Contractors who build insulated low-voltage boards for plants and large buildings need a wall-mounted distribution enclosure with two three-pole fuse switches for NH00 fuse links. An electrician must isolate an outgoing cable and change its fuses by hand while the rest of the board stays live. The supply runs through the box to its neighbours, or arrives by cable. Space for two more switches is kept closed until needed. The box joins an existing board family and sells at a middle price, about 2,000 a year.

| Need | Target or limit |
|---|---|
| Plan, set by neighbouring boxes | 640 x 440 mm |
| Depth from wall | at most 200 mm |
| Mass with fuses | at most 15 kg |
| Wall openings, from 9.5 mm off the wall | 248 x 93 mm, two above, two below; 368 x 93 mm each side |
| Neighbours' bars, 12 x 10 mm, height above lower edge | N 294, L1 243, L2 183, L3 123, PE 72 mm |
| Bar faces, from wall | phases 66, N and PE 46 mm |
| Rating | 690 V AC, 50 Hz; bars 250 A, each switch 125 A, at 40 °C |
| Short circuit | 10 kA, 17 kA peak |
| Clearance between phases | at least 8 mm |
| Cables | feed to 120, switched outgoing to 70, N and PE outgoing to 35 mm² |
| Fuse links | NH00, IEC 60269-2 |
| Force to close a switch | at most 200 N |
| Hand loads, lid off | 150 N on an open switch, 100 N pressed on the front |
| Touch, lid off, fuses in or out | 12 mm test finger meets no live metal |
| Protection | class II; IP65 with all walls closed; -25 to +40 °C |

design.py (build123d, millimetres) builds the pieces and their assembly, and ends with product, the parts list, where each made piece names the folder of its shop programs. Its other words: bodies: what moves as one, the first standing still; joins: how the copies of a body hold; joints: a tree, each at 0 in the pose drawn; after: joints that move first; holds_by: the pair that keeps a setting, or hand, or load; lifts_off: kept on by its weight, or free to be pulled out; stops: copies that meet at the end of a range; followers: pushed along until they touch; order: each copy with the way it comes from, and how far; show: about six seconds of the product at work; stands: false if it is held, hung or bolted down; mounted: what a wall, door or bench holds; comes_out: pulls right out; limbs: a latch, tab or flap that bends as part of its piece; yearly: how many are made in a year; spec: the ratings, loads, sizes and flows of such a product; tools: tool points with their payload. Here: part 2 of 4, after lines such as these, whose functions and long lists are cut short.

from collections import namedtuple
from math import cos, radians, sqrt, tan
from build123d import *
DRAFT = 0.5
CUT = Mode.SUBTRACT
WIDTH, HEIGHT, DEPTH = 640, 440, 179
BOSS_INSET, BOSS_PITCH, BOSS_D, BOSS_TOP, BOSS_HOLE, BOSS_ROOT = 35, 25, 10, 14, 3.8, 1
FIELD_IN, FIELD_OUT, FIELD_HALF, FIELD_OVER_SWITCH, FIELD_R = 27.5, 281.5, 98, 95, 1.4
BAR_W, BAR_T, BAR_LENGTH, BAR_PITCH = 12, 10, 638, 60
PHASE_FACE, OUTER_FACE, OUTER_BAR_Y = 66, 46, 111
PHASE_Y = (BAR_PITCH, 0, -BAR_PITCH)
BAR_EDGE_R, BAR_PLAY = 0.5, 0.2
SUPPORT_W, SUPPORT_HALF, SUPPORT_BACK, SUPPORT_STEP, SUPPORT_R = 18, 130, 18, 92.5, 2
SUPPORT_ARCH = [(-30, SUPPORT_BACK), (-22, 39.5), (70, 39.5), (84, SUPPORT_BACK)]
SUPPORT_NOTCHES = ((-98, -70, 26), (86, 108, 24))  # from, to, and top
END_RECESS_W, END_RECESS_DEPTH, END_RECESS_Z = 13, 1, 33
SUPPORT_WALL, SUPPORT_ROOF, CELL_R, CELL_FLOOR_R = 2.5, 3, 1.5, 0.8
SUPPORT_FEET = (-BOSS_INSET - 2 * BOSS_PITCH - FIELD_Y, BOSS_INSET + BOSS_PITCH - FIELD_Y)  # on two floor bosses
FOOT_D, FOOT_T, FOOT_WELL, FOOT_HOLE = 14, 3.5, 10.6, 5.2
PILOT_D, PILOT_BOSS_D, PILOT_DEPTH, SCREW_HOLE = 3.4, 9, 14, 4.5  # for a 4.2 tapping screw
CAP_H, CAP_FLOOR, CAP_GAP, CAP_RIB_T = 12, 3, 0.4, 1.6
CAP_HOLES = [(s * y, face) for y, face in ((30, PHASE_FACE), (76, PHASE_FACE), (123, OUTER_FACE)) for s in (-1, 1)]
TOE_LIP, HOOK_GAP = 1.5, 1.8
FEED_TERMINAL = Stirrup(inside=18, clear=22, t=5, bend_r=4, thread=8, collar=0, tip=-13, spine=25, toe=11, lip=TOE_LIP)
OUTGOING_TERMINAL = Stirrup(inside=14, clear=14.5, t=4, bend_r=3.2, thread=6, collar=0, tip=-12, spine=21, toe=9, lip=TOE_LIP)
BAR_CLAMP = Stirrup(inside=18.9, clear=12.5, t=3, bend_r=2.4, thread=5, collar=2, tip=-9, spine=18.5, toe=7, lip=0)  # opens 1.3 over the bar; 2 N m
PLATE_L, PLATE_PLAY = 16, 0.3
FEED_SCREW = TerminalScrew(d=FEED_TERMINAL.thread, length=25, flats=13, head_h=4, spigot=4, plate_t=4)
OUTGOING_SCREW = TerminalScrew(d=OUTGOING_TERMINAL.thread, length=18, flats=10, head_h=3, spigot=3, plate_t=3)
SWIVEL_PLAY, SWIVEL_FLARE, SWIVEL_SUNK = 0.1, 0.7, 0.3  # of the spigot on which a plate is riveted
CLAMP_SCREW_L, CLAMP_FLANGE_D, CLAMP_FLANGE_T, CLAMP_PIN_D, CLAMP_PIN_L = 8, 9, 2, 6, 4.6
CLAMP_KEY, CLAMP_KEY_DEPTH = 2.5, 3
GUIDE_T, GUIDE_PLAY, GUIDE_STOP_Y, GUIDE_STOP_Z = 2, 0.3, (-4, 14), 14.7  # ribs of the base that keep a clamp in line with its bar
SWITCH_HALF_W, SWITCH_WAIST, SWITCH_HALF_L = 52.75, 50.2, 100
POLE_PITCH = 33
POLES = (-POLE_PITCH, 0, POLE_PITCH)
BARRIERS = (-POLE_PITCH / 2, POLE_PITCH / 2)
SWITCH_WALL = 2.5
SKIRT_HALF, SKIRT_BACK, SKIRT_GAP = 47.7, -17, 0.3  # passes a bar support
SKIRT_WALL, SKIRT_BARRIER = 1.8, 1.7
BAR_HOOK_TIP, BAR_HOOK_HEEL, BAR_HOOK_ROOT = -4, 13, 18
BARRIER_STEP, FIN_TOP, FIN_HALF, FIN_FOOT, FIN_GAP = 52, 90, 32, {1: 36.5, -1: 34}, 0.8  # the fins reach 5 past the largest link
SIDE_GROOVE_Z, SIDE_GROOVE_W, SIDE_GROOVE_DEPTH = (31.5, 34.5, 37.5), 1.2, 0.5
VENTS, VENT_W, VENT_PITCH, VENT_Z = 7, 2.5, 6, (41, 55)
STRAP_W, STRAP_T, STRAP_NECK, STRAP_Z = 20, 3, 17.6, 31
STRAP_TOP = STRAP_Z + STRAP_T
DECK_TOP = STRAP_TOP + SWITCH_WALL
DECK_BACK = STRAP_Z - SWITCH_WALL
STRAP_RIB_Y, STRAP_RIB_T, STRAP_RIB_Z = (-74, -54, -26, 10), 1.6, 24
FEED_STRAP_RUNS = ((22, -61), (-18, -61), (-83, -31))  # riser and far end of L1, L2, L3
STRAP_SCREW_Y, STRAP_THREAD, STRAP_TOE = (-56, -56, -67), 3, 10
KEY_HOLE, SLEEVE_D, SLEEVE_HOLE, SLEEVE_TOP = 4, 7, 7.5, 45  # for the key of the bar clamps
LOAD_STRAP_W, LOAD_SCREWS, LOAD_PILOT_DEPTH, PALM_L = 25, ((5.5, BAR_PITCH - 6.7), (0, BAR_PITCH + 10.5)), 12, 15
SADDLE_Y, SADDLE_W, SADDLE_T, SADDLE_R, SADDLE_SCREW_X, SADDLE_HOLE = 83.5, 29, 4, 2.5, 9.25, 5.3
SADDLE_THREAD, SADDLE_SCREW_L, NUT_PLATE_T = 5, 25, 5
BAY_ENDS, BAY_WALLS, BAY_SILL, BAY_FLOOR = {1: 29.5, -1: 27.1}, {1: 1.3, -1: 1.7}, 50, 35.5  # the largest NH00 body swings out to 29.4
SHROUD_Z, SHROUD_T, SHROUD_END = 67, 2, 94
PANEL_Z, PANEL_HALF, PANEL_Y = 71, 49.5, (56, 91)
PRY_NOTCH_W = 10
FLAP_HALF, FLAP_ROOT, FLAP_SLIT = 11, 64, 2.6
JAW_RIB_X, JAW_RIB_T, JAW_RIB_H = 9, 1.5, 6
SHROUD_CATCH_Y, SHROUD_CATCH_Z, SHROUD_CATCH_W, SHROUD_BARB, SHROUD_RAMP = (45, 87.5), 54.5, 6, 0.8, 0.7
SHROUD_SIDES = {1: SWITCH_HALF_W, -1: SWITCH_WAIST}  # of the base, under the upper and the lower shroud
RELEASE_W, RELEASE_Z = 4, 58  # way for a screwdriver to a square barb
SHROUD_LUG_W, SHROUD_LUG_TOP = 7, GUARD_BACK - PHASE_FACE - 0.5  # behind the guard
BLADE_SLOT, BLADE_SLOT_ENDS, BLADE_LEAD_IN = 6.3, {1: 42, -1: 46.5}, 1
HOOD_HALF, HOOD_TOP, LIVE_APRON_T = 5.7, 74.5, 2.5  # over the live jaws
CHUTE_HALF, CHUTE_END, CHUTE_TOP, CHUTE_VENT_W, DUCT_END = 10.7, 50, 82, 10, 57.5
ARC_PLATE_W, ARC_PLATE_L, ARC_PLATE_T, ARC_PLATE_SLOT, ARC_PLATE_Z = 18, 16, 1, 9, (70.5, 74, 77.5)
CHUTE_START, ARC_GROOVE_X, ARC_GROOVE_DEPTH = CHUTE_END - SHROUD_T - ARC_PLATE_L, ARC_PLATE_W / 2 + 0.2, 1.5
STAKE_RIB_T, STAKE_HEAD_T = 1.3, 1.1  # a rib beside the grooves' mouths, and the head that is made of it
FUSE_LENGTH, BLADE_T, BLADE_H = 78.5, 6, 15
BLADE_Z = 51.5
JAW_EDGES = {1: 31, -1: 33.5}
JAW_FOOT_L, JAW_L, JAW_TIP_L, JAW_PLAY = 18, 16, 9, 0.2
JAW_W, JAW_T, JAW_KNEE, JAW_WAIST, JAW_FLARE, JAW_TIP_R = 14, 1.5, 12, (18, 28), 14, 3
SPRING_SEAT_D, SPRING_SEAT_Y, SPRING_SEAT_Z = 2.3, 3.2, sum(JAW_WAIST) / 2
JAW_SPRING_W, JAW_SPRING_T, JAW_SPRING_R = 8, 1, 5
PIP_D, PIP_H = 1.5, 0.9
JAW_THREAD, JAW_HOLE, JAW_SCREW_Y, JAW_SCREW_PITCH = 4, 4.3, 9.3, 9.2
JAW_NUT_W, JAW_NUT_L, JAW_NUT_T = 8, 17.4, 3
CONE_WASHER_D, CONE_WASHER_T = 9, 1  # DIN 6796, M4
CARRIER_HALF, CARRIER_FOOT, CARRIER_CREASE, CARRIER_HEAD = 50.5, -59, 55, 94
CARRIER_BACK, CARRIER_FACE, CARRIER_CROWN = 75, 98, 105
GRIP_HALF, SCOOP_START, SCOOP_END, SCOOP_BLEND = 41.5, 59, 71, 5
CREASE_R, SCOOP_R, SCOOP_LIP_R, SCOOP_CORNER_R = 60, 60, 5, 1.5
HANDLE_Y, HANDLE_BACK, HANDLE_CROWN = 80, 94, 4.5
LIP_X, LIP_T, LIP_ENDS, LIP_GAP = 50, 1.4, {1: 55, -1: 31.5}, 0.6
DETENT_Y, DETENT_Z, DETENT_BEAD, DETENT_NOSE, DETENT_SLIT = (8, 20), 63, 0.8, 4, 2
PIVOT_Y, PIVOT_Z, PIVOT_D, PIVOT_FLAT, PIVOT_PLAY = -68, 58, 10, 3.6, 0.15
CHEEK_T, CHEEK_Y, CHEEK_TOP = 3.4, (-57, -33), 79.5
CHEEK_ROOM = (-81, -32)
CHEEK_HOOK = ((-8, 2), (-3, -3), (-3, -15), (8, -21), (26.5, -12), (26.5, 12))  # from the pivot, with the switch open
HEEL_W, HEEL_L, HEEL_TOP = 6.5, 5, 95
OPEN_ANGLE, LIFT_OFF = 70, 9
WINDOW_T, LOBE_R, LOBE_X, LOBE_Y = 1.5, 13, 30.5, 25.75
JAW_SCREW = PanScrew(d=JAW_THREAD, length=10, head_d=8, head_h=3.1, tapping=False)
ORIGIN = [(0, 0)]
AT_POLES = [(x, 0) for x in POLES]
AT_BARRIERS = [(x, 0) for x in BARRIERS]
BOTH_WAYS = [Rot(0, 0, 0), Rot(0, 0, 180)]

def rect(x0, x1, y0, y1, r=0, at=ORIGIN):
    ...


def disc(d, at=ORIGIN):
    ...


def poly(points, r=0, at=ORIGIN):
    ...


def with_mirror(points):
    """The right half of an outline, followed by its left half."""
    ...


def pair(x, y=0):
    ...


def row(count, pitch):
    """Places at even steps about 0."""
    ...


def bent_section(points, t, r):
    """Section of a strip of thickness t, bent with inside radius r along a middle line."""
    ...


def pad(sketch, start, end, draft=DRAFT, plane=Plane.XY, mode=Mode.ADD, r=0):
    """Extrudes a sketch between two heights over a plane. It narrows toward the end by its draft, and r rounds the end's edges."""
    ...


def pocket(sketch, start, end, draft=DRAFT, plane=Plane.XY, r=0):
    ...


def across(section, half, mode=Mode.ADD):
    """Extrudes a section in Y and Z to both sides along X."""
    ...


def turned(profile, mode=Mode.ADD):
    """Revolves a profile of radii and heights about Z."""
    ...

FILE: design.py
# ======== Busbar system

def make_busbar():
    """Z = 0 is the contact face."""
    with BuildPart() as bar:
        across(rect(-BAR_W / 2, BAR_W / 2, -BAR_T, 0, BAR_EDGE_R), BAR_LENGTH / 2)
    return bar.part


def make_bar_support():
    """Y = 0 at the middle bar, Z = 0 at the back of the box."""
    half, inner, slot = SUPPORT_W / 2, SUPPORT_W / 2 - SUPPORT_WALL, BAR_W / 2 + BAR_PLAY
    phase_seat, outer_seat, cheek = PHASE_FACE - BAR_T, OUTER_FACE - BAR_T, slot + SUPPORT_WALL + 0.3
    feet, phases = [(0, y) for y in SUPPORT_FEET], [(0, y) for y in PHASE_Y]
    low_foot, high_foot = ((y - FOOT_D / 2 - 0.5, y + FOOT_D / 2 + 0.5) for y in SUPPORT_FEET)
    cells = {
        PHASE_FACE: ((SUPPORT_WALL - SUPPORT_STEP, -BAR_PITCH - cheek), (low_foot[1], -cheek), (cheek, BAR_PITCH - cheek), (BAR_PITCH + cheek, high_foot[0])),
        phase_seat: ((-BAR_PITCH - slot, low_foot[0]), (-slot, slot), (BAR_PITCH - slot, BAR_PITCH + slot)),
        OUTER_FACE: [(s * (OUTER_BAR_Y + cheek), s * (SUPPORT_HALF - SUPPORT_ROOF)) for s in (-1, 1)],
        outer_seat: ((-OUTER_BAR_Y - slot, -SUPPORT_STEP), (high_foot[1], OUTER_BAR_Y + slot)),
    }
    with BuildSketch() as arch:
        add(poly(SUPPORT_ARCH))
        fillet(arch.vertices().group_by(Axis.Y)[-1], 6)
    with BuildPart() as support:
        pad(rect(-half, half, -SUPPORT_HALF, SUPPORT_HALF, SUPPORT_R), SUPPORT_BACK, PHASE_FACE - CAP_GAP)
        # Seats of the bars; N and PE lie a step lower
        pocket(rect(-SUPPORT_W, SUPPORT_W, SUPPORT_STEP, OUTER_BAR_Y + slot + 0.2, at=BOTH_WAYS), PHASE_FACE, outer_seat, r=BAR_EDGE_R)
        pocket(rect(-SUPPORT_W, SUPPORT_W, OUTER_BAR_Y, HEIGHT / 2, at=BOTH_WAYS), PHASE_FACE, OUTER_FACE - CAP_GAP)
        pocket(rect(-SUPPORT_W, SUPPORT_W, -slot, slot, at=phases), PHASE_FACE, phase_seat, r=BAR_EDGE_R)
        # Cells cored from the back, with bosses for the cap screws
        for top, spans in cells.items():
            for span in spans:
                pocket(rect(-inner, inner, *span, CELL_R), SUPPORT_BACK, top - SUPPORT_ROOF, r=CELL_FLOOR_R)
        for y, top in CAP_HOLES:
            pad(disc(PILOT_BOSS_D, [(0, y)]), top - SUPPORT_ROOF / 2, top - PILOT_DEPTH)
            pocket(disc(PILOT_D, [(0, y)]), top, top - PILOT_DEPTH)
        # Arch and notches over the floor bosses, and a recess in each end
        across(arch.sketch, SUPPORT_W, CUT)
        for y0, y1, top in SUPPORT_NOTCHES:
            across(poly([(y0, SUPPORT_BACK), (y0 + 1, top), (y1 - 3, top), (y1, SUPPORT_BACK)]), SUPPORT_W, CUT)
        pocket(rect(-END_RECESS_W / 2, END_RECESS_W / 2, SUPPORT_HALF - END_RECESS_DEPTH, HEIGHT / 2, at=BOTH_WAYS), OUTER_FACE, END_RECESS_Z)
        # Feet; their screws lie deep under the bars
        pad(disc(FOOT_D, feet), outer_seat - SUPPORT_ROOF, BOSS_TOP)
        pocket(disc(FOOT_WELL, feet), PHASE_FACE, BOSS_TOP + FOOT_T)
        pocket(rect(-4, 4, -BAR_PITCH, SUPPORT_FEET[0]), PHASE_FACE, phase_seat)
        pocket(disc(FOOT_HOLE, feet), BOSS_TOP + FOOT_T, BOSS_TOP, 0)
    return support.part


def make_support_cap():
    """Clamps the five bars in a support, and has the same origin"""
    inner, riser = SUPPORT_W / 2 - SUPPORT_WALL, OUTER_BAR_Y - BAR_W / 2 - BAR_PLAY
    heel, top = OUTER_FACE - BAR_T + 1, PHASE_FACE + CAP_H
    bar_edges = [(0, y + s * BAR_W / 2) for y in PHASE_Y for s in (-1, 1)]
    with BuildSketch() as cells:
        add(rect(-inner, inner, -SUPPORT_STEP, SUPPORT_STEP))
        add(rect(-SUPPORT_W, SUPPORT_W, -CAP_RIB_T / 2, CAP_RIB_T / 2, at=bar_edges), mode=CUT)
        fillet(cells.vertices(), CELL_R)
    with BuildPart() as cap:
        pad(rect(-SUPPORT_W / 2, SUPPORT_W / 2, -SUPPORT_HALF, SUPPORT_HALF, SUPPORT_R), top, heel)
        pocket(rect(-SUPPORT_W, SUPPORT_W, -SUPPORT_STEP - 0.6, SUPPORT_STEP + 0.6), heel, PHASE_FACE, r=BAR_EDGE_R)
        pocket(rect(-SUPPORT_W, SUPPORT_W, riser, HEIGHT / 2, at=BOTH_WAYS), heel, OUTER_FACE, r=BAR_EDGE_R)
        pocket(rect(-SUPPORT_W, SUPPORT_W, riser, HEIGHT / 2, at=BOTH_WAYS), top, OUTER_FACE + CAP_H)
        # Cored from the front, with a rib over each edge of a phase bar
        pocket(cells.sketch, top, PHASE_FACE + CAP_FLOOR, r=CELL_FLOOR_R)
        pocket(rect(-inner, inner, SUPPORT_STEP + SUPPORT_WALL, riser - SUPPORT_WALL, CELL_R, BOTH_WAYS), top, heel + CAP_FLOOR, r=CELL_FLOOR_R)
        pocket(rect(-inner, inner, riser + 0.5, SUPPORT_HALF - 2, CELL_R, BOTH_WAYS), OUTER_FACE + CAP_H, OUTER_FACE + CAP_FLOOR, r=CELL_FLOOR_R)
        for y, face in CAP_HOLES:
            pocket(disc(SCREW_HOLE + 0.2, [(0, y)]), face, face + CAP_FLOOR)
    return cap.part


def make_stirrup(size):
    """Stirrup of cold-forming strip (S355MC), case-hardened. Its cheeks hook behind a 12 x 10 bar; the origin lies on the bar's face"""
    x, top, back, r = (size.inside + size.t) / 2, size.clear + size.t, -BAR_T - size.toe, size.t / 2
    throat, lip_root, bevel = BAR_W / 2 - BAR_EDGE_R + r, -BAR_W / 2 - BAR_EDGE_R, 1.7 * size.t
    section = bent_section(with_mirror([(x, back), (x, top - size.t / 2)]), size.t, size.bend_r)
    # A lip on a terminal's toe reaches under the bar's lower edge
    lip = [(lip_root, -BAR_T), (lip_root - size.lip / 2, size.lip - BAR_T)] if size.lip else []
    mouth = [(size.tip, top + size.t), (size.tip, HOOK_GAP), (throat, HOOK_GAP), (throat, -BAR_T)]
    rim = [(size.tip, size.lip - BAR_T), (size.tip, back + size.t), (0, back), (size.spine - bevel, back), (size.spine, back + bevel), (size.spine, top + size.t)]
    with BuildSketch() as cheek:
        add(poly(mouth + lip + rim))
        for corner in mouth + lip + rim:
            fillet(cheek.vertices().sort_by_distance(corner)[0], r / 2 if corner in lip else r)
    with BuildPart() as stirrup:
        pad(section, -size.spine, -size.tip, 0, Plane.XZ)
        across(cheek.sketch, size.inside, Mode.INTERSECT)
        if size.collar:
            pad(disc(size.thread + size.t), top, top + size.collar, 0)
            fillet(stirrup.edges(Select.LAST).filter_by(GeomType.CIRCLE).sort_by(Axis.Z)[0], 0.6)
        with Locations((0, 0, top + size.collar)):
            Hole(size.thread / 2)
    return stirrup.part


def make_feed_terminal():
    return make_stirrup(FEED_TERMINAL)


def make_outgoing_terminal():
    return make_stirrup(OUTGOING_TERMINAL)


def make_bar_clamp():
    return make_stirrup(BAR_CLAMP)


def make_pressure_plate(terminal, screw):
    """Hardened, and flat so that it grips the thinnest strands. The terminal's cheeks keep it from turning"""
    half, bore = terminal.inside / 2 - PLATE_PLAY, screw.spigot / 2 + SWIVEL_PLAY
    with BuildPart() as plate:
        pad(rect(-half, half, -PLATE_L / 2, PLATE_L / 2, screw.plate_t / 2), 0, screw.plate_t, 0)
        with Locations(Plane.YX):
            CounterSinkHole(bore, bore + SWIVEL_FLARE + SWIVEL_SUNK, counter_sink_angle=90)
    return plate.part


def make_feed_plate():
    return make_pressure_plate(FEED_TERMINAL, FEED_SCREW)


def make_outgoing_plate():
    return make_pressure_plate(OUTGOING_TERMINAL, OUTGOING_SCREW)


def make_terminal_screw(size):
    """Hexagon screw, class 5.8. Its spigot is riveted loosely in the pressure plate, and lifts it. Z = 0 bears on the plate"""
    r, spigot, tip, top = size.d / 2, size.spigot / 2, SWIVEL_SUNK - size.plate_t, size.length + size.head_h
    with BuildSketch() as head:
        RegularPolygon(size.flats / 2, 6, major_radius=False)
    with BuildPart() as screw:
        pad(head.sketch, size.length, top, 0)
        turned([(0, top), (size.flats / 2, top), (size.flats / 2 + 2 * size.head_h, size.length), (0, size.length)], Mode.INTERSECT)
        turned([(0, size.length), (r, size.length), (r, 0.4), (r - 0.4, 0), (spigot, 0), (spigot, tip + SWIVEL_FLARE), (spigot + SWIVEL_FLARE, tip), (0, tip)])
    return screw.part


def make_feed_screw():
    return make_terminal_screw(FEED_SCREW)


def make_outgoing_screw():
    return make_terminal_screw(OUTGOING_SCREW)


def make_clamp_screw():
    """Socket screw, put in from behind. Its flange presses the disc springs and keeps it captive; its pin guides them. Z = 0 bears on the springs"""
    r, flange, pin, top = BAR_CLAMP.thread / 2, CLAMP_FLANGE_D / 2, CLAMP_PIN_D / 2, CLAMP_FLANGE_T + CLAMP_SCREW_L
    with BuildPart() as screw:
        turned([(0, top), (r - 0.4, top), (r, top - 0.4), (r, CLAMP_FLANGE_T), (flange, CLAMP_FLANGE_T), (flange, 0), (pin, 0),
                (pin, 0.3 - CLAMP_PIN_L), (pin - 0.3, -CLAMP_PIN_L), (0, -CLAMP_PIN_L)])
        with BuildSketch(Plane.XY.offset(top)):
            RegularPolygon(CLAMP_KEY / 2, 6, major_radius=False)
        extrude(amount=-CLAMP_KEY_DEPTH, mode=CUT)
    return screw.part


# ======== Fuse switch: base and current path

def switch_outline(inset, y0, y1):
    """Plan of the switch. Its lower part is set in at the sides, where the carrier's cheeks swing."""
    wide, narrow, step = SWITCH_HALF_W - inset, SWITCH_WAIST - inset, CHEEK_ROOM[1] + inset
    return poly(with_mirror([(wide, y1), (wide, step), (narrow, step), (narrow, y0)]), 0.6)


def beside_poles(x, y=0):
    return [(pole + s * x, y) for pole in POLES for s in (-1, 1)]


def jaw_screws(edge, s=1):
    """The two screws of a jaw that runs up (s = 1) or down (s = -1) from its edge."""
    return [(0, s * (edge + JAW_SCREW_Y + y)) for y in row(2, JAW_SCREW_PITCH)]


def pole_channels(half, barrier):
    """Left and right edge of each pole's room, between side walls and barriers."""
    edges = [-half, *(x + s * barrier / 2 for x in BARRIERS for s in (-1, 1)), half]
    return zip(edges[::2], edges[1::2])


def side_hollows(s):
    """Throats of the bar hooks, vents, grooves, and windows for the shrouds' barbs and the detent, cored from the left (s = -1) or the right (s = 1)"""
    outside, inside = s * SWITCH_HALF_W, s * (SWITCH_HALF_W - SWITCH_WALL - 0.5)
    catch, throat = SHROUD_CATCH_W / 2 + 0.2, BAR_W / 2 + BAR_PLAY
    with BuildPart() as hollows:
        pad(rect(-BAR_W / 2, throat, -BAR_T - BAR_PLAY, SKIRT_GAP, at=[(y, 0) for y in PHASE_Y]), outside, s * (BARRIERS[1] - SWITCH_WALL), 0, Plane.YZ)
        pad(rect(-VENT_W / 2, VENT_W / 2, *VENT_Z, 1, [(y, 0) for y in row(VENTS, VENT_PITCH)]), outside, inside, 0, Plane.YZ)
        for end, side in SHROUD_SIDES.items():
            pad(rect(-catch, catch, -4, 0, at=[(end * y, SHROUD_CATCH_Z) for y in SHROUD_CATCH_Y]), outside, s * (side - SWITCH_WALL - 0.5), 0, Plane.YZ)
        pad(rect(-RELEASE_W / 2, RELEASE_W / 2, RELEASE_Z, SHROUD_Z, at=[(-SHROUD_CATCH_Y[0], 0)]), outside, s * (SWITCH_WAIST - SWITCH_WALL - 0.5), 0, Plane.YZ)
        pad(rect(DETENT_Y[0] - 1, DETENT_Y[1] + 1, DETENT_Z - DETENT_NOSE, DETENT_Z, 0.8), outside, inside, 0, Plane.YZ)
        pad(rect(CHEEK_ROOM[1] + 3, SHROUD_END - 3, 0, SIDE_GROOVE_W, at=[(0, z) for z in SIDE_GROOVE_Z]), outside, outside - s * SIDE_GROOVE_DEPTH, 0, Plane.YZ)
    return hollows.part


def screw_cups(wall):
    """Plan of the rooms for the heads of the upper jaws' screws, grown by a wall."""
    with BuildSketch() as cups:
        with Locations(*[(x, JAW_EDGES[1] + JAW_SCREW_Y) for x in POLES]):
            SlotCenterToCenter(JAW_SCREW_PITCH, CONE_WASHER_D + 2 * (JAW_PLAY + wall), rotation=90)
    return cups.sketch

def make_switch_base():
    wall, skirt, bay = SWITCH_WALL, SKIRT_HALF - SKIRT_WALL, (POLE_PITCH - SWITCH_WALL) / 2
    saddles, wells = [(x, SADDLE_Y) for x in POLES], beside_poles(SADDLE_SCREW_X, SADDLE_Y)
    load_screws, clamps = [(pole + x, y) for pole in POLES for x, y in LOAD_SCREWS], list(zip(POLES, PHASE_Y))
    nut_seat, well_floor = STRAP_Z - NUT_PLATE_T - 0.3, STRAP_TOP + SADDLE_T - SADDLE_SCREW_L
    barrier_end, bay_top = SHROUD_END - SHROUD_T - 0.4, BAY_ENDS[1]
    steps = [(SWITCH_HALF_L - 0.1, STRAP_Z), (SWITCH_HALF_L - 0.5, BARRIER_STEP), (barrier_end, BARRIER_STEP), (barrier_end - 0.3, SHROUD_Z)]
    barrier = [(s * y, z) for s, foot in FIN_FOOT.items() for y, z in [*steps, (foot, SHROUD_Z), (FIN_HALF, FIN_TOP)][::s]]
    hook = [(BAR_HOOK_TIP + 1, SKIRT_BACK - 1), (BAR_HOOK_TIP, -BAR_T), (BAR_HOOK_TIP, SKIRT_GAP), (BAR_HOOK_ROOT, SKIRT_GAP), (BAR_HOOK_HEEL, SKIRT_BACK - 1)]
    with BuildPart() as barriers:
        # They rise as fins between the fuse links, and run on past the cable saddles
        pad(rect(-wall / 2, wall / 2, -SWITCH_HALF_L, SWITCH_HALF_L, at=AT_BARRIERS), STRAP_Z, FIN_TOP)
        across(poly(barrier), SWITCH_HALF_W, Mode.INTERSECT)
    with BuildPart() as base:
        # Side walls on a stepped deck: feed straps lie under it, load straps on it
        pad(switch_outline(0, -SHROUD_END, SHROUD_END), DECK_BACK, SHROUD_Z)
        pocket(switch_outline(wall, -SWITCH_HALF_L, SWITCH_HALF_L), SHROUD_Z, DECK_TOP)
        pocket(rect(wall - SWITCH_HALF_W, SWITCH_HALF_W - wall, bay_top + BAY_WALLS[1] - 0.3, SWITCH_HALF_L), SHROUD_Z, STRAP_Z)
        for s, end in BAY_ENDS.items():
            pad(rect(1.5 - SWITCH_HALF_W, SWITCH_HALF_W - 1.5, s * end, s * (end + BAY_WALLS[s])), STRAP_Z, BAY_SILL)
        add(barriers.part)
        # Floors of the fuse bays, clear of the largest NH00 body
        pocket(rect(-bay, bay, -BAY_ENDS[-1], bay_top, at=AT_POLES), DECK_TOP, BAY_FLOOR)
        # Skirt with a channel for each pole; its walls hook behind the three bars
        for end in (STRAP_Z, SKIRT_BACK):
            pad(rect(-SKIRT_HALF, SKIRT_HALF, -SWITCH_HALF_L, SWITCH_HALF_L, 1), DECK_BACK, end)
        for x0, x1 in pole_channels(skirt, SKIRT_BARRIER):
            pocket(rect(x0, x1, SKIRT_WALL - SWITCH_HALF_L, SWITCH_HALF_L - SKIRT_WALL, 0.8), SKIRT_BACK, DECK_BACK)
            pocket(rect(x0, x1, SKIRT_WALL - SHROUD_END, bay_top - 1), SKIRT_BACK, STRAP_TOP, r=0.8)
        across(rect(-SWITCH_HALF_L, SWITCH_HALF_L, SKIRT_BACK, SKIRT_GAP) - poly(hook, at=[(y, 0) for y in PHASE_Y]), SKIRT_HALF, CUT)
        # Coring beside the skirt
        for s in (-1, 1):
            pocket(rect(s * SKIRT_HALF, s * (SWITCH_HALF_W - wall), CHEEK_ROOM[1] + wall, bay_top - 1.5), DECK_BACK, STRAP_TOP)
        # Ribs that guide the feed straps
        edges = [-skirt - 0.5, *(x for x, _ in beside_poles(STRAP_W / 2 + 0.2)), skirt + 0.5]
        for x0, x1 in zip(edges[::2], edges[1::2]):
            pad(rect(x0, x1, -STRAP_RIB_T / 2, STRAP_RIB_T / 2, at=[(0, y) for y in STRAP_RIB_Y]), STRAP_TOP, STRAP_RIB_Z)
        # Ribs before, behind and over each bar clamp keep it in line with its bar
        ends = (BAR_CLAMP.tip - GUIDE_PLAY - GUIDE_T / 2, BAR_CLAMP.spine + GUIDE_PLAY + GUIDE_T / 2)
        for (pole, bar), channel, root in zip(clamps, pole_channels(skirt + 0.5, 0.5), (DECK_BACK, STRAP_TOP, STRAP_TOP)):
            for s, side in zip((-1, 1), channel):
                for places, tip in ((ends, STRAP_T), (GUIDE_STOP_Y, GUIDE_STOP_Z)):
                    pad(rect(pole + s * (STRAP_W / 2 + 0.2), side, -GUIDE_T / 2, GUIDE_T / 2, at=[(0, bar + y) for y in places]), root + 1, tip)
        # Bosses of the load straps; pockets for the nut plates, over closed wells for the screws
        pad(disc(PILOT_BOSS_D, load_screws), DECK_BACK, STRAP_Z - LOAD_PILOT_DEPTH - SKIRT_WALL, r=1)
        pad(saddle_outline(2.3, saddles), DECK_BACK, nut_seat - SKIRT_WALL)
        pad(disc(PILOT_BOSS_D, wells), nut_seat - SKIRT_WALL, well_floor - SKIRT_WALL, r=1)
        pocket(disc(PILOT_D, load_screws), STRAP_Z, STRAP_Z - LOAD_PILOT_DEPTH)
        pocket(saddle_outline(0.35, saddles), STRAP_Z, nut_seat)
        pocket(disc(SADDLE_THREAD + 0.8, wells), nut_seat, well_floor)
        # A sleeve insulates the key of the upper bar clamp from the load strap that it passes
        pad(disc(SLEEVE_D, clamps[:1]), STRAP_Z, SLEEVE_TOP)
        pocket(disc(KEY_HOLE, clamps[:1]), DECK_BACK, SLEEVE_TOP)
        # Closed cups part the upper jaws' screws from the feed side
        cup_floor = STRAP_Z - CONE_WASHER_T - JAW_SCREW.head_h - 0.5
        pad(screw_cups(SKIRT_WALL), DECK_BACK, cup_floor - SKIRT_WALL, r=1)
        pocket(screw_cups(0), STRAP_Z, cup_floor)
        # Ways through the deck for the lower jaws, strap screws and the key of the bar clamps
        pocket(rect(-JAW_W / 2 - JAW_PLAY, JAW_W / 2 + JAW_PLAY, -JAW_FOOT_L - JAW_PLAY, JAW_PLAY, at=[(x, -JAW_EDGES[-1]) for x in POLES]), DECK_TOP, STRAP_TOP, 0)
        pocket(disc(STRAP_THREAD + 0.5, list(zip(POLES, STRAP_SCREW_Y))) + disc(KEY_HOLE, clamps[1:]), DECK_TOP, DECK_BACK, 0)
        # Pivot pins, with a flat that lets the carrier off only when it is wide open
        pin = disc(PIVOT_D) - rect(-PIVOT_D, PIVOT_D, PIVOT_FLAT, PIVOT_D)
        for s in (-1, 1):
            pad(Pos(PIVOT_Y, PIVOT_Z) * pin, s * (CARRIER_HALF - 1), s * (CARRIER_HALF + CHEEK_T), 0, Plane.YZ)
            add(side_hollows(s), mode=CUT)
    return base.part


def make_feed_strap(pole):
    """From a phase bar to the lower jaw of its pole. The bar clamp straddles its narrow foot"""
    bar, (riser, end) = PHASE_Y[pole], FEED_STRAP_RUNS[pole]
    low, high = STRAP_T / 2, STRAP_Z + STRAP_T / 2
    shoulder, toe = bar + BAR_CLAMP.tip - 1.2, bar + STRAP_TOE
    with BuildPart() as strap:
        across(bent_section([(toe, low), (riser, low), (riser, high), (end, high)], STRAP_T, STRAP_T), STRAP_W / 2)
        for s in (-1, 1):
            pocket(rect(s * STRAP_NECK / 2, s * STRAP_W, shoulder, toe + STRAP_T, 1), 0, STRAP_T, 0)
        upright = strap.edges().filter_by(Axis.Z)
        fillet([edge for tip in ((0, toe, low), (0, end, high)) for edge in upright.sort_by_distance(tip)[:2]], STRAP_T / 2)
        pocket(disc(JAW_HOLE, jaw_screws(JAW_EDGES[-1], -1)) + disc(STRAP_THREAD, [(0, STRAP_SCREW_Y[pole])]), STRAP_Z, STRAP_TOP, 0)
        if riser < bar < end:
            pocket(disc(KEY_HOLE, [(0, bar)]), STRAP_Z, STRAP_TOP, 0)
    return strap.part


def make_feed_strap_l1():
    return make_feed_strap(0)


def make_feed_strap_l2():
    return make_feed_strap(1)


def make_feed_strap_l3():
    return make_feed_strap(2)


def make_load_strap():
    """From the upper jaw to the cable saddle"""
    neck, palm, y0, y1 = LOAD_STRAP_W / 2, SADDLE_W / 2, SADDLE_Y - PALM_L / 2, SADDLE_Y + PALM_L / 2
    holes = {JAW_HOLE: jaw_screws(JAW_EDGES[1]), SLEEVE_HOLE: [(0, BAR_PITCH)], SCREW_HOLE: LOAD_SCREWS, SADDLE_HOLE: pair(SADDLE_SCREW_X, SADDLE_Y)}
    with BuildPart() as strap:
        pad(poly(with_mirror([(palm, y1), (palm, y0), (neck, y0 - palm + neck), (neck, JAW_EDGES[1])]), STRAP_T / 2), 0, STRAP_T, 0)
        for d, places in holes.items():
            with Locations(*places):
                Hole(d / 2)
    return strap.part


def make_contact_jaw():
    """Lyre contact of age-hardened strip (R480) for an NH00 blade, as the blade spreads it. Empty, it closes to 5. Y = 0 is the edge toward the link"""
    waist, belly, top = (BLADE_T + JAW_T) / 2, (JAW_W - JAW_T) / 2, BLADE_Z + BLADE_H - STRAP_TOP
    leg = [(waist + (top - JAW_WAIST[1]) * tan(radians(JAW_FLARE)), top), (waist, JAW_WAIST[1]), (waist, JAW_WAIST[0]), (belly, JAW_KNEE), (belly, JAW_T / 2)]
    taper = [(JAW_FOOT_L, 3 * JAW_T), (JAW_L, JAW_KNEE - JAW_T), (JAW_L, JAW_WAIST[0] + 1), (JAW_TIP_L, JAW_WAIST[1] - 3), (JAW_TIP_L, top + 1), (JAW_FOOT_L, top + 1)]
    with BuildPart() as dimple:
        turned([(0, 0), (SPRING_SEAT_D / 2, 0), (0, SPRING_SEAT_D / 2)])
    with BuildPart() as jaw:
        pad(bent_section(with_mirror(leg), JAW_T, JAW_T), -JAW_FOOT_L, 0, 0, Plane.XZ)
        # The legs narrow from the foot to what the blade touches
        across(poly(taper), JAW_W, CUT)
        fillet([edge for edge in jaw.edges().filter_by(GeomType.LINE) if edge.center().Z > top - 1 and edge.length < 1.5 * JAW_T], JAW_TIP_R)
        pocket(disc(JAW_HOLE, jaw_screws(0)), 0, JAW_T, 0)
        # A blind dimple in the back of each leg seats the spring, over the middle of the contact
        with Locations(*[Plane((s * (waist + JAW_T / 2), SPRING_SEAT_Y, SPRING_SEAT_Z), z_dir=(-s, 0, 0)) for s in (-1, 1)]):
            add(dimple.part, mode=CUT)
    return jaw.part


def make_jaw_nut():
    """Hardened bar, tapped twice, that lies in a jaw and presses its whole foot on the strap"""
    with BuildPart() as nut:
        pad(rect(-JAW_NUT_W / 2, JAW_NUT_W / 2, -JAW_NUT_L / 2, JAW_NUT_L / 2, JAW_NUT_T / 2, [(0, JAW_SCREW_Y)]), 0, JAW_NUT_T, 0)
        with Locations(*jaw_screws(0)):
            Hole(JAW_THREAD / 2)
    return nut.part


def make_jaw_spring():
    """Hairpin that adds about 55 N to the 15 N with which each leg grips the blade. The origin lies on the jaw's edge, halfway up its waist"""
    inside, outside, bow = JAW_SPRING_R, JAW_SPRING_R + JAW_SPRING_T, JAW_L - 0.5
    pip = disc(PIP_D + 2 * PIP_H, [(SPRING_SEAT_Y, 0)])
    with BuildPart() as spring:
        with BuildSketch():
            SlotCenterToCenter(2 * bow, 2 * outside, rotation=90)
            SlotCenterToCenter(2 * bow, 2 * inside, rotation=90, mode=CUT)
            add(rect(-JAW_L, JAW_L, -2 * JAW_L, 0), mode=CUT)
        extrude(amount=JAW_SPRING_W / 2, both=True)
        fillet(spring.edges().filter_by(Axis.X).group_by(Axis.Y)[0], 2)
        # An embossed cone on each leg rides onto the jaw, drops into its seat, and alone bears on it
        for s in (-1, 1):
            pad(pip, s * inside, s * (inside - PIP_H), 45, Plane.YZ)
            pocket(pip, s * outside, s * (outside - PIP_H), 45, Plane.YZ)
    return spring.part


def saddle_outline(grow, at=ORIGIN):
    return rect(-SADDLE_W / 2 - grow, SADDLE_W / 2 + grow, -PALM_L / 2 - grow, PALM_L / 2 + grow, SADDLE_R + grow, at)


def make_clamp_plate(t, hole):
    with BuildPart() as plate:
        pad(saddle_outline(0), 0, t, 0)
        with Locations(*pair(SADDLE_SCREW_X)):
            Hole(hole / 2)
    return plate.part


def make_cable_saddle():
    """Hardened clamp that presses 1.5 to 70 mm2 on a load strap, with two screws at 2 N m"""
    return make_clamp_plate(SADDLE_T, SADDLE_HOLE)


def make_nut_plate():
    """Hardened and tapped for the saddle's screws. It backs the copper, so that neither this nor the plastic is bent"""
    return make_clamp_plate(NUT_PLATE_T, SADDLE_THREAD)


def blade_slot(width, start, end, at=ORIGIN):
    return rect(-width / 2, width / 2, start, end, (width - BLADE_T) / 2 + 0.5, at)


def make_arc_plate():
    """Splitter plate; the origin lies on its closed edge"""
    with BuildPart() as plate:
        pad(rect(-ARC_PLATE_W / 2, ARC_PLATE_W / 2, -ARC_PLATE_L, 0, ARC_PLATE_T / 2), 0, ARC_PLATE_T, 0)
        pocket(blade_slot(ARC_PLATE_SLOT, -2 * ARC_PLATE_L, BLADE_SLOT_ENDS[1] - CHUTE_END + SHROUD_T), 0, ARC_PLATE_T, 0)
    return plate.part


def chute_hollows():
    """Rooms of the arc chutes, with grooves for the plates and vents into the ducts"""
    mouth, back, room = -CHUTE_START, SHROUD_T - CHUTE_END, ARC_GROOVE_X - ARC_GROOVE_DEPTH
    plates = [(x, z) for x in POLES for z in ARC_PLATE_Z]
    with BuildPart() as hollows:
        pad(rect(-room, room, SHROUD_Z + SHROUD_T, CHUTE_TOP - SHROUD_T, at=AT_POLES), mouth, back, DRAFT, Plane.XZ)
        pad(rect(-ARC_GROOVE_X, ARC_GROOVE_X, 0, ARC_PLATE_T + 0.2, at=plates), mouth, back, 0, Plane.XZ)
        pad(rect(-CHUTE_VENT_W / 2, CHUTE_VENT_W / 2, ARC_PLATE_Z[0], ARC_PLATE_Z[-1] + ARC_PLATE_T + 0.2, at=AT_POLES), back, -CHUTE_END, 0, Plane.XZ)
    return hollows.part


def chute_stakes(width):
    """Ribs on both sides of each chute's mouth. Once the plates are in, a hot punch spreads them from STAKE_RIB_T across the grooves"""
    outside, height = ARC_GROOVE_X + STAKE_RIB_T, STAKE_HEAD_T * (STAKE_RIB_T + ARC_GROOVE_DEPTH) / width
    with BuildPart() as stakes:
        pad(rect(-width / 2, width / 2, SHROUD_Z + SHROUD_T, CHUTE_TOP - SHROUD_T, at=beside_poles(outside - width / 2)), -CHUTE_START, height - CHUTE_START, 0, Plane.XZ)
    return stakes.part


def chute_ducts():
    """Ducts behind the vents, open to the back"""
    half = JAW_RIB_X - JAW_RIB_T / 2
    with BuildPart() as ducts:
        pad(rect(-half, half, CHUTE_END - 0.15, DUCT_END - SHROUD_T, at=AT_POLES), SHROUD_Z, CHUTE_TOP - SHROUD_T)
    return ducts.part


def shroud_leg(s, ramp):
    """Section of a snap leg. With a ramp its barb lets go at a pull; without one it must be pressed in"""
    face, inner, tip = SHROUD_Z + SHROUD_T, SHROUD_SIDES[s] - SWITCH_WALL - 0.2, SHROUD_CATCH_Z - 3.5
    shoulder = [] if ramp else [(inner + SHROUD_BARB, SHROUD_CATCH_Z)]
    return [(inner - 1.6, face), (inner, face), (inner, SHROUD_CATCH_Z), *shoulder, (inner + SHROUD_BARB, SHROUD_CATCH_Z - SHROUD_RAMP), (inner - 0.3, tip), (inner - 1.4, tip)]


def make_shroud(s):
    """Cover over the jaws at the upper (s = 1) or lower (s = -1) end of the switch. The lower jaws are always live."""
    face, inner, edge = SHROUD_Z + SHROUD_T, SHROUD_SIDES[s] - SWITCH_WALL - 0.2, SWITCH_HALF_W - 0.3
    start, slot_end, bay = BAY_ENDS[s], BLADE_SLOT_ENDS[s], (POLE_PITCH - SWITCH_WALL) / 2 - 0.2
    plan, apron, mouth = rect(-edge, edge, start, SHROUD_END, 0.6), BAY_WALLS[1], CHUTE_TOP
    if s < 0:
        plan = switch_outline(0.3, -SHROUD_END, -start) + rect(-edge, edge, -SHROUD_END, CHEEK_ROOM[0], 0.6)
        apron, mouth = LIVE_APRON_T, HOOD_TOP
    ends = [(x, s * SHROUD_END) for x in POLES]
    with BuildPart() as shroud:
        pad(plan, SHROUD_Z, face, 0)
        pocket(rect(-SWITCH_WALL / 2, SWITCH_WALL / 2, 0, s * (FIN_FOOT[s] + 0.3), at=AT_BARRIERS), SHROUD_Z, face, 0)
        # Raised panel, on ribs over the barriers; the upper one has a notch for a screwdriver
        pad(rect(-PANEL_HALF, PANEL_HALF, s * PANEL_Y[0], s * PANEL_Y[1], 1.5), face, PANEL_Z, 10)
        pocket(rect(2.5 - PANEL_HALF, PANEL_HALF - 2.5, s * (PANEL_Y[0] + 2.5), s * (PANEL_Y[1] - 3.5), 1), SHROUD_Z, PANEL_Z - SHROUD_T, 0)
        pad(rect(-1, 1, s * PANEL_Y[0], s * PANEL_Y[1], at=AT_BARRIERS), SHROUD_Z, face, 0)
        if s > 0:
            pocket(rect(-PRY_NOTCH_W / 2, PRY_NOTCH_W / 2, PANEL_Y[1] - 1, PANEL_Y[1] + 0.8), PANEL_Z, SHROUD_Z, 0)
        # End wall, astride the barriers, with a break-out flap for each cable
        pad(rect(0.3 - inner, inner - 0.3, s * (SHROUD_END - SHROUD_T), s * SHROUD_END), SHROUD_Z, DECK_TOP + 1)
        pocket(rect(-FLAP_SLIT / 2, FLAP_SLIT / 2, -3, 3, at=beside_poles(FLAP_HALF, s * SHROUD_END)), DECK_TOP, FLAP_ROOT)
        pocket(rect(-FLAP_HALF, FLAP_HALF, -0.6, 0.6, at=ends), FLAP_ROOT - 1, FLAP_ROOT, 0)
        pocket(rect(-1.5, 1.5, -3, 3, at=[(x, s * SHROUD_END) for x in BARRIERS]), DECK_TOP, BARRIER_STEP + 0.3)
        # Two lugs reach behind the touch guard, so that the shroud comes off only after it
        pad(rect(-SHROUD_LUG_W / 2, SHROUD_LUG_W / 2, s * (SHROUD_END - 1), s * (FIELD_HALF + 3), at=AT_BARRIERS), SHROUD_LUG_TOP, SHROUD_LUG_TOP - SHROUD_T, 0)
        # Aprons before the jaws, ribs beside them, and four snap legs
        pad(rect(-bay, bay, s * start, s * (start + apron), at=AT_POLES), SHROUD_Z, BAY_SILL + 0.3)
        pad(rect(-JAW_RIB_T / 2, JAW_RIB_T / 2, s * (start + 0.5), s * PANEL_Y[0], at=beside_poles(JAW_RIB_X)), SHROUD_Z, SHROUD_Z - JAW_RIB_H)
        for side in (-1, 1):
            for y, ramp in zip(SHROUD_CATCH_Y, (s > 0, True)):
                pad(poly([(side * x, z) for x, z in shroud_leg(s, ramp)]), -s * y - SHROUD_CATCH_W / 2, -s * y + SHROUD_CATCH_W / 2, 0, Plane.XZ)
        if s > 0:
            # Arc chutes. A duct turns each one's gas back into its own pole, from which it leaves behind the guard
            pad(rect(-CHUTE_HALF, CHUTE_HALF, CHUTE_START, DUCT_END, at=AT_POLES), face, CHUTE_TOP)
            add(chute_hollows(), mode=CUT)
            add(chute_ducts(), mode=CUT)
        else:
            # Ribs behind the aprons line the slots, and keep the live jaws at their distance
            pad(rect(-HOOD_HALF, HOOD_HALF, -start - 1, JAW_PLAY - JAW_EDGES[s], at=AT_POLES), SHROUD_Z, BAY_SILL + 0.3)
            # Hoods keep a finger from the live jaws; they are rounded off about the pivot, for the link's swing
            pad(rect(-HOOD_HALF, HOOD_HALF, -start, -slot_end - SHROUD_T - 0.5, 1, AT_POLES), face, HOOD_TOP)
            swing = disc(2 * (-start - PIVOT_Y), [(PIVOT_Y, PIVOT_Z)])
            across(rect(-slot_end, 0, PIVOT_Z, HOOD_TOP) - swing, edge, CUT)
            # Ways for a screwdriver to the square barbs
            for side in (-1, 1):
                pocket(rect(side * inner, side * edge, -RELEASE_W / 2, RELEASE_W / 2, at=[(0, -SHROUD_CATCH_Y[0])]), SHROUD_Z, face, 0)
        # Slots for the blades, with a lead-in
        slots = blade_slot(BLADE_SLOT, s * (start - 5), s * slot_end, AT_POLES)
        for end in (BAY_SILL, mouth):
            pocket(slots, SHROUD_Z, end, -DRAFT)
        pocket(slots, mouth - BLADE_LEAD_IN, mouth, -45)
    return shroud.part


def make_upper_shroud(stake_w=STAKE_RIB_T + ARC_GROOVE_DEPTH):
    with BuildPart() as shroud:
        add([make_shroud(1), chute_stakes(stake_w)])
    return shroud.part


def make_lower_shroud():
    return make_shroud(-1)


# ======== Fuse switch: carrier

def bow_radius(half_chord, rise):
    return (half_chord**2 + rise**2) / (2 * rise)


FRONT_R = bow_radius((CARRIER_CREASE - CARRIER_FOOT) / 2, CARRIER_CROWN - CARRIER_FACE)
FRONT_AXIS = ((CARRIER_CREASE + CARRIER_FOOT) / 2, CARRIER_CROWN - FRONT_R)
HANDLE_R = bow_radius(GRIP_HALF, HANDLE_CROWN)
HANDLE_AXIS = (0, CARRIER_FACE + HANDLE_CROWN - HANDLE_R)


def under_front(depth):
    """Section of all that lies at least so deep under the carrier's bowed front."""
    return disc(2 * (FRONT_R - depth), [FRONT_AXIS])


def scoop_section(wall):
    """Section of the room for the fingers, moved down the carrier by a wall."""
    start, end = (SCOOP_START - wall, CARRIER_FACE), (SCOOP_END - wall, CARRIER_BACK)
    with BuildSketch() as sketch:
        with BuildLine():
            RadiusArc(start, end, -SCOOP_R)
            Polyline(end, (CARRIER_HEAD, CARRIER_BACK), (CARRIER_HEAD, CARRIER_CROWN), (start[0] - 15, CARRIER_CROWN), start)
        make_face()
        fillet(sketch.vertices().sort_by_distance(start)[0], SCOOP_LIP_R)
    return sketch.sketch


def window_outline(grow):
    """Three lobes along each end, joined by hollows of the same radius."""
    turn = LOBE_Y + sqrt(LOBE_R**2 - (LOBE_X / 4) ** 2)
    with BuildSketch() as sketch:
        with BuildLine():
            Line((LOBE_X + LOBE_R, 0), (LOBE_X + LOBE_R, LOBE_Y))
            RadiusArc((LOBE_X + LOBE_R, LOBE_Y), (0.75 * LOBE_X, turn), -LOBE_R)
            RadiusArc((0.75 * LOBE_X, turn), (0.25 * LOBE_X, turn), LOBE_R)
            RadiusArc((0.25 * LOBE_X, turn), (0, LOBE_Y + LOBE_R), -LOBE_R)
            mirror(about=Plane.YZ)
            mirror(about=Plane.XZ)
        make_face()
        if grow:
            offset(amount=grow)
    return sketch.sketch


def when_shut(points):
    """Where points of the open carrier, given from the pivot, lie when it is shut."""
    return [(PIVOT_Y + p.X, PIVOT_Z + p.Y) for p in (Vector(point).rotate(Axis.Z, -OPEN_ANGLE) for point in points)]


def cheek_outline():
    """Hooked cheek. Its slot passes the pin only at the open stop, and then points straight down."""
    (front, back), eye = CHEEK_Y, PIVOT_D / 2 + PIVOT_PLAY
    slot = rect(-2 * PIVOT_D, 0, -eye, PIVOT_FLAT + PIVOT_PLAY, at=[Location((PIVOT_Y, PIVOT_Z), -OPEN_ANGLE)])
    with BuildSketch() as cheek:
        add(poly([(front, CHEEK_TOP), (front, PANEL_Z + 2), *when_shut(CHEEK_HOOK), (back, PIVOT_Z), (back, CHEEK_TOP)], 1))
        add(disc(2 * eye, [(PIVOT_Y, PIVOT_Z)]) + slot, mode=CUT)
    return cheek.sketch


def heel_section():
    """A heel under the carrier's foot lands on the lower shroud's panel, over a barrier, and stops it wide open"""
    edge, panel = 0.5 - PANEL_Y[1] - PIVOT_Y, PANEL_Z - PIVOT_Z
    outer, inner = when_shut([(edge, panel), (edge + HEEL_L, panel)])
    return poly([(CARRIER_FOOT + 1, HEEL_TOP), outer, inner, (CARRIER_FOOT + 1, CARRIER_BACK + 0.5)])


def between_cheeks():
    """The room between the carrier's cheeks, which narrows toward the front."""
    plan = rect(0.1 - CARRIER_HALF, CARRIER_HALF - 0.1, -SWITCH_HALF_L - 1, 0)
    with BuildPart() as room:
        pad(plan, CARRIER_BACK, CARRIER_FACE)
        pad(plan, CARRIER_BACK, 0, -DRAFT)
    return room.part


def detent(s):
    """Tongue whose bead springs into the base's side wall. The two hold an empty carrier shut"""
    crest, nose = LIP_X + DETENT_BEAD, DETENT_Z - DETENT_NOSE
    section = [(LIP_X - LIP_T, CARRIER_BACK), (LIP_X, CARRIER_BACK), (LIP_X, DETENT_Z + 0.3), (crest, DETENT_Z - DETENT_BEAD), (crest, DETENT_Z - 2 * DETENT_BEAD),
               (LIP_X - 0.2, nose), (LIP_X - LIP_T + 0.2, nose)]
    with BuildPart() as tongue:
        pad(poly([(s * x, z) for x, z in section]), -DETENT_Y[1] - DETENT_SLIT, 0, 0, Plane.XZ)
        pad(rect(0, s * SWITCH_HALF_W, *DETENT_Y), CARRIER_BACK, nose, mode=Mode.INTERSECT)
    return tongue.part
